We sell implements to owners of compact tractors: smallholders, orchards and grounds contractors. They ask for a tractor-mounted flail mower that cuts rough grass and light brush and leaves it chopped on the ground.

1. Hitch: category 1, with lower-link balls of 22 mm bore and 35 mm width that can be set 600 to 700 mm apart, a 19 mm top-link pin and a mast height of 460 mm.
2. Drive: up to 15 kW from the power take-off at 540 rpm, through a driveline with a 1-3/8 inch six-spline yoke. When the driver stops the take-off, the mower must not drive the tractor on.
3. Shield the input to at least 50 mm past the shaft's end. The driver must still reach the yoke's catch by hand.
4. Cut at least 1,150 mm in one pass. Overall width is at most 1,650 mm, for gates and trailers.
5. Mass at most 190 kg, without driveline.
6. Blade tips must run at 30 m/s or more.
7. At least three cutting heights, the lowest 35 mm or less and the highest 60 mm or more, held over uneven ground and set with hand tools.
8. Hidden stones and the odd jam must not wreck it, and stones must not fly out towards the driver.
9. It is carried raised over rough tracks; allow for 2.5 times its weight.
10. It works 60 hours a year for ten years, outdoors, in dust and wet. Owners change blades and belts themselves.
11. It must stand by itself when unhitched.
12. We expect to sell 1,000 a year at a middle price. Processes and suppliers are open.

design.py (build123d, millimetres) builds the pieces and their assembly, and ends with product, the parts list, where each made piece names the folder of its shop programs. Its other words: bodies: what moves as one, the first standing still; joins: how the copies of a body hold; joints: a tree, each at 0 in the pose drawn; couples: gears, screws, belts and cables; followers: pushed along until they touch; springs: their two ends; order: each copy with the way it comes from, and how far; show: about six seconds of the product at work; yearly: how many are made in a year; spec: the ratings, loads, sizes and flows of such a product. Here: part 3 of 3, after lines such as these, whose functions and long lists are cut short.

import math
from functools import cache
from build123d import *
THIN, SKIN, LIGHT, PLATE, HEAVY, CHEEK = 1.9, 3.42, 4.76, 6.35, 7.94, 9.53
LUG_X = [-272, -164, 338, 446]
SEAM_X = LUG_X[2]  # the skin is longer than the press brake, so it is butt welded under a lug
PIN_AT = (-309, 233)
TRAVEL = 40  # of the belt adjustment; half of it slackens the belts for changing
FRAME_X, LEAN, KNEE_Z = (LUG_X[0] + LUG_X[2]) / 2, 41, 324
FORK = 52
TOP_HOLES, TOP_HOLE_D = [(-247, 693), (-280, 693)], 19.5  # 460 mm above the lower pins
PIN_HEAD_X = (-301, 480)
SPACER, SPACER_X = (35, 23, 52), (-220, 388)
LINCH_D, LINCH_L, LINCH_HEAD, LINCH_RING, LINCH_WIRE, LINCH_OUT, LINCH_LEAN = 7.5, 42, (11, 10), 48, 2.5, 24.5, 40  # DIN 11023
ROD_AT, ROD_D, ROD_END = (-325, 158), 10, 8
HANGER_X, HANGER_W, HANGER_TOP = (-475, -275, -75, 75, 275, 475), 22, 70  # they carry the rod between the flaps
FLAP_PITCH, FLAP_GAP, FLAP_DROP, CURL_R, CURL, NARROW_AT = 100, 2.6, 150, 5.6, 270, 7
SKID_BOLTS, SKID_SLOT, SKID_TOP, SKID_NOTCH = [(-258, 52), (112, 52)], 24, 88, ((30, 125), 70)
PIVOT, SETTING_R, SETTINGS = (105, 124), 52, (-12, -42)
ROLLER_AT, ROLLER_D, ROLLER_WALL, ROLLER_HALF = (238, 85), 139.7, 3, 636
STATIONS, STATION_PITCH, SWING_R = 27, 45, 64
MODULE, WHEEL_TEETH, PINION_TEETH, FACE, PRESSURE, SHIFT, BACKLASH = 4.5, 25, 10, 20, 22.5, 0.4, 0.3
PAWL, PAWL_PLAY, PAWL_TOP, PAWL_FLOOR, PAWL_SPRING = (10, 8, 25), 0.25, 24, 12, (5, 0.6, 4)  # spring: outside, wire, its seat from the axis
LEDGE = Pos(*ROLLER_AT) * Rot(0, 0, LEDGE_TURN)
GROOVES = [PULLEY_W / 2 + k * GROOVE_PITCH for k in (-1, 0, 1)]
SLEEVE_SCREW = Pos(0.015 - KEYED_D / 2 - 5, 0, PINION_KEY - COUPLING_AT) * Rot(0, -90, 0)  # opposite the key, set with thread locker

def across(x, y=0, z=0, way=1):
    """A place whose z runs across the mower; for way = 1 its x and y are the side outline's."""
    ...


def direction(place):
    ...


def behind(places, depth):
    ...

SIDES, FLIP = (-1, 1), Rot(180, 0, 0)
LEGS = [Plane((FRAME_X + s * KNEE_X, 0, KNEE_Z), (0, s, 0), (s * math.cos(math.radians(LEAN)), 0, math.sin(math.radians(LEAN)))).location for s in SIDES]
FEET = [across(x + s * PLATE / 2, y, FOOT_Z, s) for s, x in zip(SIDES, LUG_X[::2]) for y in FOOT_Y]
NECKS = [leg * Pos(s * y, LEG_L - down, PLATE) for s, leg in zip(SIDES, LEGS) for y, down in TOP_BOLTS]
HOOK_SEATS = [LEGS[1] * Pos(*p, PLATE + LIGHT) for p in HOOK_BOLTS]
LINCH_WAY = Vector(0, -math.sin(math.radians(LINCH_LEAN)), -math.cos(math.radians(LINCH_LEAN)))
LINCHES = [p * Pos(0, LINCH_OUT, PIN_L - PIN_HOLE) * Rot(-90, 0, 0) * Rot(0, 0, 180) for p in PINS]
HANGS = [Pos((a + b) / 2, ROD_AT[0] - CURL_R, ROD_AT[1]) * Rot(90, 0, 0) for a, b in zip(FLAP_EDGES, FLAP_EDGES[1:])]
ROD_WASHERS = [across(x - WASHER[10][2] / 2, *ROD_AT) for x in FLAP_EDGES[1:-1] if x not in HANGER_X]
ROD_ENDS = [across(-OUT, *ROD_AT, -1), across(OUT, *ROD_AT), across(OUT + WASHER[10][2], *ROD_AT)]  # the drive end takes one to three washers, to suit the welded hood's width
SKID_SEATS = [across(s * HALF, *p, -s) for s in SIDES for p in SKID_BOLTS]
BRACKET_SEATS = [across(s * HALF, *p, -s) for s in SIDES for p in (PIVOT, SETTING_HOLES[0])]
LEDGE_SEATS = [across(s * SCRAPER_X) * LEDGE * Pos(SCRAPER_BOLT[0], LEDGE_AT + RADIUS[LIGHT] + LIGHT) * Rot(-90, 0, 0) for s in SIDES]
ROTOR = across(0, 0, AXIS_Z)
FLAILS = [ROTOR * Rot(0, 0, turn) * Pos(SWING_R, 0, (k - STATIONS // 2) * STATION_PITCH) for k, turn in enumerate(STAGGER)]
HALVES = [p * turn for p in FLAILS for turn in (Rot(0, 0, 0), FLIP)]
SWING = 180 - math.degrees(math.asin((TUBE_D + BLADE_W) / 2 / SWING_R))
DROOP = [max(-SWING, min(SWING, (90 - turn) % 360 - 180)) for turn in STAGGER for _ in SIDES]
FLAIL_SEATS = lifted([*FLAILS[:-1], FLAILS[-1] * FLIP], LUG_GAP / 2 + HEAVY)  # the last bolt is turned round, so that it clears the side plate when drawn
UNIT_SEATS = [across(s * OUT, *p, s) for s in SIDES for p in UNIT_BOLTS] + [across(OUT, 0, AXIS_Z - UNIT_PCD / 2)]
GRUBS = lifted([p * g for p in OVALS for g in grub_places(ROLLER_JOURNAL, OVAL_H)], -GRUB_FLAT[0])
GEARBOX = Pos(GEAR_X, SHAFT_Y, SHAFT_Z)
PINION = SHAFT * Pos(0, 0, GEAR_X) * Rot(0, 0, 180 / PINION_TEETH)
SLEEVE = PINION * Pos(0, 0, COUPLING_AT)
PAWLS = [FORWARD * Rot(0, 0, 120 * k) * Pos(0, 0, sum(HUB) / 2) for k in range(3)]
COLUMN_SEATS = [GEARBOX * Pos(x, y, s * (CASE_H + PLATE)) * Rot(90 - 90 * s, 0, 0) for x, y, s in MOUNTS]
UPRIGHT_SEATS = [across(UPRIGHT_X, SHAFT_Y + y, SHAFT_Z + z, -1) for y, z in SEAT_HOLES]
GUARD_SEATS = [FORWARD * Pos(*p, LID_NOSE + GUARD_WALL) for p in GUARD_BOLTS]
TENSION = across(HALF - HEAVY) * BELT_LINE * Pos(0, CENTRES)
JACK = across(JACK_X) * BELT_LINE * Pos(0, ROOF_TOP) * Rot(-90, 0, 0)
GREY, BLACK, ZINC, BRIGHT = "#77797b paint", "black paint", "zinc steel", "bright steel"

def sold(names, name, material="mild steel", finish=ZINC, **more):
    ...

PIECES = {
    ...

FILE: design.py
    **sold("Coupling key", "parallel key DIN6885 A 10 x 8 x 36", "steel C45", BRIGHT),
    **sold("Freewheel key", "parallel key DIN6885 A 10 x 8 x 25, hardened", "steel C45", BRIGHT),
    **sold("Large locking bush", "keyless locking bush 35 x 60, self-centring clamp", "steel C45", BRIGHT),

    **sold("Small locking bush", "keyless locking bush 22 x 47, self-centring clamp", "steel C45", BRIGHT),
    **sold("V-belt", "cogged wedge belt XPA 1000, 13 x 10", "rubber", "black rubber", flexible=True),
}
PIECES["Hitch pin"]["set"] = True
X, Y, Z = Vector(1, 0, 0), Vector(0, 1, 0), Vector(0, 0, 1)
UP_BELT = direction(JACK)


def many(names, count, first=1):
    return [f"{name}-{k}" for name in names.split(", ") for k in range(first, first + count)]


def one(names):
    return [n if n[-1].isdigit() and "-" in n[-3:] or n[0] == "@" else f"{n}-1" for n in names.split(", ")]


def put(names, way=None, travel=40):
    step = {"put": one(names) if isinstance(names, str) else names}
    return {**step, "from": [round(v, 6) for v in way], "travel": travel} if way else step


def fit(name, places, travel=40, way=direction):
    """Steps that bring each copy in along its own axis, all that share a direction at once."""
    ways = [tuple(round(v, 6) for v in way(p)) for p in places]
    return [put([f"{name}-{k + 1}" for k, w in enumerate(ways) if w == each], each, travel) for each in dict.fromkeys(ways)]


def bolted(name, places, travel=40):
    return fit(f"{name} bolt", places, travel) + fit(f"{name} nut", behind(places, 0))


def group(name, *steps):
    return {"group": name, "steps": list(steps)}


def radial(place):
    return Plane(place).x_dir


def rings(size, k=1):
    return [f"Bearing {size} outer ring-{k}", f"Bearing {size} inner ring-{k}"]


def joins(how, *pairs):
    return [[a, b, how] for first, others in pairs for a in one(first) for b in (one(others) if isinstance(others, str) else others)]


def joint(kind, name, at, axis, on="frame", **more):
    return {"name": name, "type": kind, "on": on, "moves": name, "at": list(at), "axis": list(axis), **more}


def along_pin(name, x, *ends):
    return joint("slide", name, (x, *PIN_AT), X, range=ends)

TAKE_UP = (-TRAVEL / 2, 5)  # from the jack bolt's head on its nut to where new belts are stretched; as they wear, the cover lets it go on to 12
BOLT_OUT = 26 / 1.25 * 360
FLAPS = ["Left end flap-1"] + many("Flap", NARROW_AT - 1) + ["Narrow flap-1"] + many("Flap", len(HANGS) - NARROW_AT - 2, NARROW_AT) + ["Right end flap-1"]
BLADES = many("Blade", len(HALVES))
ORDER = [
    put("Hood skin"), put("Hood end skin", X), put("Left side plate", -X), put("Drive side plate", X), put("Front stiffener, Rear stiffener", -X),
    put(many("Hitch lug", 4), Z, 200), put("Upright, Jack boss", UP_BELT), put(["Cover post-1", *many("Cover peg", 2)], X), put(many("Rod hanger", len(HANGER_X)), -Z, 60),
    *[group(f"rotor end {k}", put(f"Rotor plug-{k}"), put(stub, X * s, 60)) for k, s, stub in ((1, -1, "Idle stub"), (2, 1, "Drive stub"))],
    *[group(f"flail {k + 1}", put(BLADES[2 * k]), put(BLADES[2 * k + 1], -X), put(f"Blade bush-{2 * k + 1}", X), put(f"Blade bush-{2 * k + 2}", -X)) for k in range(STATIONS)],
    group("drive bearing", put("Rotor bearing housing-2"), put(rings(2205, 2), -X), put("Housing circlip", -X), put("Rotor seal", X), put("Grease nipple-2", Y)),
    group("idle housing", put("Rotor bearing housing-1"), put("Blanking screw", Y)),
    # Weldments are coated before anything is bolted on; the rotor is straightened after welding, and balanced
    group("rotor", put("Rotor tube"), put("@rotor end 1", -X, 70), put("@rotor end 2", X, 70), *fit("Blade lug", HALVES, way=radial),
          *[{"put": [f"{name}{k % STATIONS + 1}"], "path": [*[direction(FLAIL_SEATS[k]) * way] * bool(way), radial(FLAILS[k]) * 150]}
            for k in range(-1, STATIONS - 1) for name, way in (("@flail ", 0), ("Blade bolt-", 105), ("Blade nut-", -20))],
          put(rings(2205), -X), put("@idle housing", -X), put("@drive bearing", X, 120)),
    put("@rotor", -Z, 300), put("Seal sleeve, Slot cover", X, 80), *fit("Rotor bearing washer", UNIT_SEATS), *fit("Rotor bearing bolt", UNIT_SEATS), put("Grease nipple", -X),
    *[group(f"roller end {k}", put(f"Roller cap-{k}"), put(f"Roller stub-{k}", X * s)) for k, s in enumerate(SIDES, 1)],
    *[group(f"bracket {k}", put(name), put(f"Roller bearing housing-{k}, Roller bearing inner ring-{k}", X * -s), put(many("Roller bearing bolt", 2, 2 * k - 1), X * s), put(many("Roller bearing nut", 2, 2 * k - 1), X * -s))
      for k, s, name in ((1, -1, "Left roller bracket"), (2, 1, "Right roller bracket"))],
    group("roller", put("Roller tube"), put("@roller end 1", -X), put("@roller end 2", X), put("@bracket 1", -X, 50), put("@bracket 2", X, 50), *fit("Grub screw", GRUBS, 150),
          put("Scraper", -radial(across(0) * LEDGE), 60), *bolted("Scraper", LEDGE_SEATS, 27)),

    put("@roller", Y, 150), *fit("Bracket bolt", BRACKET_SEATS, 27), *fit("Bracket washer", behind(BRACKET_SEATS, 0)), *fit("Bracket nut", behind(BRACKET_SEATS, 0)),
    put(FLAPS, -Z, 180), put(many("Rod washer", len(ROD_WASHERS)), -Z, 180), put("Flap rod", X, 1400),
    *[put(f"Rod washer-{len(ROD_WASHERS) + k}", direction(p)) for k, p in enumerate(ROD_ENDS, 1)], put(many("Spring pin", 2), Z),
    *[step for k, s in enumerate(SIDES, 1) for step in (
        group(f"skid {k}", put(f"Skid runner-{k}"), put(f"Skid web-{k}", Z, 110)), {"put": many("Skid bolt", 2, 2 * k - 1), "path": [X * -50 * s, -Z * 80]},
        put(many("Skid washer", 2, 2 * k + 3), X * s), put(f"@skid {k}", X * s, 60), put(many("Skid washer", 2, 2 * k - 1), X * s), put(many("Skid nut", 2, 2 * k - 1), X * s))],
    group("pinion", put("Pinion shaft"), put(rings("NU207"), X, 105), put("Inner spacer, Outer spacer", X, 90), put(rings(6207, 2), X, 90), put("Pinion circlip", X, 60), put("Coupling key-1", radial(PINION))),
    group("input", put("Input shaft"), put(rings(6208), Y), *fit("Freewheel spring", PAWLS, way=radial), *fit("Freewheel key", PAWLS, way=radial), put("Bevel wheel", -Y, 170), put("Thrust ring", -Y, 130), put(rings(6207), -Y, 130)),
    group("lid", put("Gear lid"), put("Oil seal-1", Y), put("Gear shim-1", Y)),
    group("tension plate", put("Tension plate"), put("Tension collar", -X)),
    group("tube", put("Shaft tube"), put("Tube flange", -X), put("Tube boss", X)),
    group("seat", put("Gearbox seat"), put(many("Weld nut", 3), X)),
    group("gearbox", put("Gear case"), put("Rear shim", -Y, 130), put("@input", -Y, 130), put("Lid gasket", -Y, 120), put("@lid", -Y, 120),
          put(many("Gearbox washer", 4), -Y), put(many("Gearbox bolt", 4), -Y), put("Gear shim-3", X, 105), put("@pinion", X, 105), put("Gear shim-2", X, 60), put("Case circlip", X, 60),
          put("Coupling sleeve", X, 50), put("Grub screw-5", direction(SLEEVE * SLEEVE_SCREW)), put("Tube gasket", X, 100), put("@tube", X, 100),
          put(many("Gearbox washer", 4, 5), X), put(many("Gearbox bolt", 4, 5), X), put("Breather", Z), put("Drain plug", -Z), put("Level plug", Y),
          put("@seat", -X, 70), *fit("Seat washer", COLUMN_SEATS), *fit("Seat bolt", COLUMN_SEATS), put("@tension plate", X)),
    group("jack", put("Jack bolt"), put("Jack nut", -UP_BELT, 50)), put("@jack", UP_BELT, 50), put("@gearbox", UP_BELT, 250),
    *fit("Upright washer", UPRIGHT_SEATS), *fit("Upright spring washer", UPRIGHT_SEATS), *fit("Upright bolt", UPRIGHT_SEATS),
    put(many("Carriage bolt", 2), X, 50), put(many("Tension washer", 2), -X), put(many("Tension nut", 2), -X),
    group("cross shaft", put("Cross shaft"), put("Coupling key-2", radial(PINION)), put(rings(6007), X, 120)),
    put("@cross shaft", X, 470), put("Boss circlip", X, 100), put("Oil seal-2", X, 100),
    # With the jack down, each endless belt is laid in the large pulley and walked over the small one's rim, groove by groove
    put("Large pulley, Small pulley", X, 60), put("Large locking bush, Small locking bush", X, 60), {"put": many("V-belt", 3), "in_place": "wound"},
    group("cover", put("Cover rim"), put("Cover face", X)), put("@cover", X, 90), put("Cover washer", X), put("Cover spring washer", X), put("Cover bolt", X),
    put("Input guard", -Y, 200), *fit("Guard washer", GUARD_SEATS), *fit("Guard spring washer", GUARD_SEATS), *fit("Guard bolt", GUARD_SEATS),
    group("top bracket", put("Bridge"), put("Left cheek", -X), put("Right cheek", X)),
    group("A-frame", put("@top bracket"), put("Left leg", direction(LEGS[0])), put("Right leg", direction(LEGS[1])), put("Driveline hook", direction(LEGS[1]), 100), *bolted("Hook", HOOK_SEATS), *bolted("Top", NECKS)),
    put("@A-frame", Z, 300), *bolted("Foot", FEET),
    put(many("Pin spacer", 2), -Y, 60), *[{"put": [f"Hitch pin-{k}"], "path": [X * way, -Y * 80]} for k, way in ((1, -160), (2, 155))],
    # Each chain is riveted to its pin at the bench, and its last link is closed in the linch pin's eye
    *[put(f"Linch pin-{k}, Linch pin ring-{k}", LINCH_WAY, 50) for k in (1, 2)], {"put": one("Left chain, Right chain"), "in_place": "threaded"},
]
product = {
    "name": "Tractor-mounted flail mower",
    "yearly": 1000,
    "pieces": PIECES,
    "bodies": {
        "frame": one("Hood skin"),
        "jack": one("Jack bolt"),
        "gearbox": one("Gear case, Gear lid, Lid gasket, Tube gasket, Tube flange, Shaft tube, Tube boss, Breather, Drain plug, Level plug, Gearbox seat, Input guard, Outer spacer, Rear shim, "
                       "Case circlip, Boss circlip, Bearing 6208 outer ring, Bearing NU207 outer ring, Bearing 6007 outer ring")
        + many("Bearing 6207 outer ring, Oil seal", 2) + many("Gear shim, Weld nut, Upright washer, Upright spring washer, Upright bolt", 3)
        + many("Seat washer, Seat bolt, Guard washer, Guard spring washer, Guard bolt", 4) + many("Gearbox washer, Gearbox bolt", 8),
        "tension plate": one("Tension plate, Tension collar"),
        "wheel": one("Bevel wheel"),
        "freewheel": one("Input shaft, Thrust ring, Bearing 6207 inner ring-1, Bearing 6208 inner ring") + many("Freewheel spring", 3),
        **{f"pawl {k}": [f"Freewheel key-{k}"] for k in (1, 2, 3)},
        "cross shaft": one("Cross shaft, Pinion shaft, Inner spacer, Pinion circlip, Coupling sleeve, Grub screw-5, Large locking bush, Large pulley, "
                           "Bearing NU207 inner ring, Bearing 6207 inner ring-2, Bearing 6007 inner ring") + many("Coupling key", 2),
        "rotor": one("Rotor tube, Idle stub, Drive stub, Seal sleeve, Small locking bush, Small pulley") + many("Rotor plug, Bearing 2205 inner ring", 2)
        + many("Blade lug, Blade bush", len(HALVES)) + many("Blade bolt, Blade nut", STATIONS),
        "height": one("Left roller bracket, Right roller bracket, Scraper") + many("Roller bearing housing, Scraper bolt, Scraper nut", 2) + many("Roller bearing bolt, Roller bearing nut", 4),
        "roller": one("Roller tube") + many("Roller cap, Roller stub, Roller bearing inner ring", 2) + many("Grub screw", 4),
        **{f"setting bolt {k}": [f"Bracket bolt-{2 * k}"] for k in (1, 2)},
        **{f"setting nut {k}": many("Bracket nut, Bracket washer", 1, 2 * k) for k in (1, 2)},  # nut and washer come away apart
        **{f"skid {k}": one(f"Skid web-{k}, Skid runner-{k}") for k in (1, 2)},
        **{f"flap {k}": [flap] for k, flap in enumerate(FLAPS, 1)},
        **{f"blade {k}": [blade] for k, blade in enumerate(BLADES, 1)},
        # The chains hang loose link by link, and the linch pins pull out by hand
        **{f"pin {k}": one(f"Hitch pin-{k}, Linch pin-{k}, Linch pin ring-{k}, {side} chain") for k, side in ((1, "Left"), (2, "Right"))},
        **{f"spacer {k}": [f"Pin spacer-{k}"] for k in (1, 2)},
    },
    "joins": [
        # MIG welds
        *joins("weld", ("Hood skin", "Hood end skin, Left side plate, Upright, Hitch lug-1, Hitch lug-2, Hitch lug-3"), ("Hood end skin", "Drive side plate, Hitch lug-4, Jack boss"),
               ("Drive side plate", "Front stiffener, Rear stiffener, Cover post, Cover peg-1, Cover peg-2"),
               *[("Hood skin" if x < SEAM_X else "Hood end skin", f"Rod hanger-{k}") for k, x in enumerate(HANGER_X, 1)], ("Bridge", "Left cheek, Right cheek"), *[(f"Skid web-{k}", f"Skid runner-{k}") for k in (1, 2)],
               ("Rotor tube", many("Rotor plug", 2) + many("Blade lug", len(HALVES))), ("Rotor plug-1", "Idle stub"), ("Rotor plug-2", "Drive stub"),
               *[(f"Roller cap-{k}", f"Roller tube, Roller stub-{k}") for k in (1, 2)], ("Shaft tube", "Tube flange, Tube boss"), ("Tension plate", "Tension collar"),
               ("Gearbox seat", many("Weld nut", 3)), ("Cover rim", "Cover face")),
        *joins("stake", ("Hitch pin-1", "Left chain"), ("Hitch pin-2", "Right chain")),
        *joins("press", ("Flap rod", many("Spring pin", 2)), ("Gear case", "Bearing NU207 outer ring, Bearing 6207 outer ring-2"), ("Gear lid", "Oil seal-1"),
               ("Tube boss", "Oil seal-2"), ("Input shaft", "Bearing 6207 inner ring-1, Bearing 6208 inner ring"), ("Pinion shaft", "Bearing NU207 inner ring, Bearing 6207 inner ring-2"),
               ("Cross shaft", "Bearing 6007 inner ring"), ("Rotor bearing housing-2", "Rotor seal"), ("Idle stub", "Bearing 2205 inner ring-1"), ("Drive stub", "Bearing 2205 inner ring-2")),
        *joins("snap", ("Pinion shaft", "Pinion circlip"), ("Gear case", "Case circlip"), ("Tube boss", "Boss circlip"), ("Rotor bearing housing-2", "Housing circlip")),
        *joins("clamp", ("Large locking bush", "Cross shaft, Large pulley"), ("Small locking bush", "Drive stub, Small pulley")),
        *joins("linked", ("Linch pin-1", "Left chain"), ("Linch pin-2", "Right chain")),
    ],
    "joints": [
        # The jack nut, upright bolts and tension nuts are slackened first and tightened after, and the belts go with the large pulley
        joint("screw", "jack", JACK.position, UP_BELT, pitch=2, range=[180 * mm for mm in TAKE_UP], holds_by=one("Jack nut, Jack boss")),
        joint("slide", "gearbox", GEARBOX.position, UP_BELT, range=TAKE_UP, holds_by=one("Upright washer, Upright")),
        joint("hinge", "tension plate", TENSION.position, X, "gearbox", range=[-0.4, 0.4], holds_by=one("Tension washer, Tension plate")),  # it rides on the boss, within the play of its slots
        # The tractor turns the input shaft, whose keys drive the wheel; the wheel runs on that shaft, and can only overrun it
        joint("hinge", "input", GEARBOX.position, -Y, "gearbox", moves="wheel"), joint("hinge", "freewheel", GEARBOX.position, Y, "wheel"),
        *[joint("slide", f"pawl {k}", p.position, radial(p), "freewheel", range=[PAWL_FLOOR + PAWL[1] - PAWL_TOP, 0]) for k, p in enumerate(PAWLS, 1)],
        joint("hinge", "cross shaft", GEARBOX.position, -X, "gearbox"), joint("hinge", "rotor", ROTOR.position, -X),
        # Rotation throws the blades out, and what they strike folds them back
        *[joint("hinge", f"blade {k}", p.position, X, "rotor", range=[-SWING - droop, SWING - droop], holds_by="load") for k, (p, droop) in enumerate(zip(HALVES, DROOP), 1)],
        # Skids and roller are set with the mower raised on the tractor's linkage and their nuts slack; the roller is bolted at 0, -10, -20 or -30 only, and only the last needs the skids lowered
        *[joint("slide", f"skid {k}", SKID_SEATS[2 * k - 1].position, Z, range=[-SKID_SLOT, 0], lifted=True, holds_by=one(f"Skid washer-{2 * k}, Skid web-{k}")) for k in (1, 2)],
        joint("hinge", "height", (0, *PIVOT), X, range=[SETTINGS[-1] - SETTINGS[0], 0], lifted=True, holds_by=one("Bracket bolt-2, Left side plate"),
              after={name: to for k in (1, 2) for name, to in ((f"setting bolt {k}", BOLT_OUT), (f"skid {k}", -SKID_SLOT))}),
        *[joint("slide", f"setting nut {k}", p.position, -direction(p), "height", range=[0, 20], comes_out=True, after={f"setting bolt {k}": BOLT_OUT}) for k, p in enumerate(BRACKET_SEATS[1::2], 1)],
        *[joint("screw", f"setting bolt {k}", p.position, direction(p), f"setting nut {k}", pitch=1.25, range=[0, BOLT_OUT], comes_out=True) for k, p in enumerate(BRACKET_SEATS[1::2], 1)],
        joint("hinge", "roller", (0, *ROLLER_AT), X, "height"),
        # Outward the end flaps meet the skids, and the others push the chains aside
        *[joint("hinge", f"flap {k}", (p.position.X, *ROD_AT), X, range=[-28 if k in (1, len(HANGS)) else -39, 99], slack=True) for k, p in enumerate(HANGS, 1)],
        # The hitch pins float between head and linch pin; with the linch pin drawn they come right out and free the spacers
        along_pin("pin 1", PIN_HEAD_X[0], LUG_X[1] + PLATE / 2 - LINCHES[0].position.X + LINCH_HEAD[0] / 2, LUG_X[0] - PLATE / 2 - PIN_HEAD_X[0]),
        along_pin("pin 2", PIN_HEAD_X[1], LUG_X[3] + PLATE / 2 - PIN_HEAD_X[1], LUG_X[2] - PLATE / 2 - LINCHES[1].position.X - LINCH_HEAD[0] / 2),
        *[along_pin(f"spacer {k + 1}", x, LUG_X[2 * k] + PLATE / 2 - x, LUG_X[2 * k + 1] - PLATE / 2 - x - SPACER[2]) for k, x in enumerate(SPACER_X)],
    ],
    "couples": [
        {"follows": "cross shaft", "drive": "input", "ratio": WHEEL_TEETH / PINION_TEETH, "between": one("Pinion shaft, Bevel wheel")},
        *[{"follows": "rotor", "drive": "cross shaft", "between": one("Small pulley, Large pulley"), "belt": belt} for belt in many("V-belt", len(GROOVES))],
    ],
    "followers": [
        {"joint": "gearbox", "between": one("Shaft tube, Jack bolt"), "toward": -1},
        *[{"joint": f"pawl {k}", "between": one(f"Freewheel key-{k}, Bevel wheel"), "toward": 1} for k in (1, 2, 3)],
    ],
    "springs": [{"copy": f"Freewheel spring-{k}", "from": ["freewheel", (p * Pos(PAWL_SPRING[2], 0)).position], "to": [f"pawl {k}", (p * Pos(PAWL_TOP - PAWL[1], 0)).position]} for k, p in enumerate(PAWLS, 1)],
    "order": ORDER,
    "spec": {
        "size": [1477, None, 724], "grams": 169000, "rpm": 2290,
        "work": [{"drive": "input", "by": "motor", "out": "rotor", "newtons": 53000, "rated": 265000}],  # 15 kW at 540 rpm
        "loads": [{"joint": "input", "newton_metres": 265}, *[{"on": pin, "newtons": 2100, "way": Z} for pin in many("Hitch pin", 2)],
                  *[{"on": cheek, "newtons": 1400, "way": -Y, "at": [FRAME_X + s * (FORK + CHEEK) / 2, *TOP_HOLES[1]]} for s, cheek in zip(SIDES, one("Left cheek, Right cheek"))]],
    },
    "show": [
        {"move": {"input": 30, **{f"blade {k}": -droop for k, droop in enumerate(DROOP, 1)}}, "seconds": 0.7},
        {"move": {"input": 180, "roller": 180, **{f"flap {k}": 40 for k in range(1, len(FLAPS) + 1)}}, "seconds": 1.3, "steady": True},
        {"move": {"input": 540, "roller": 540}, "seconds": 3, "steady": True},
        {"move": {"input": 720, "roller": 720, **{f"flap {k}": 0 for k in range(1, len(FLAPS) + 1)}}, "seconds": 1.5, "steady": True},
    ],
}
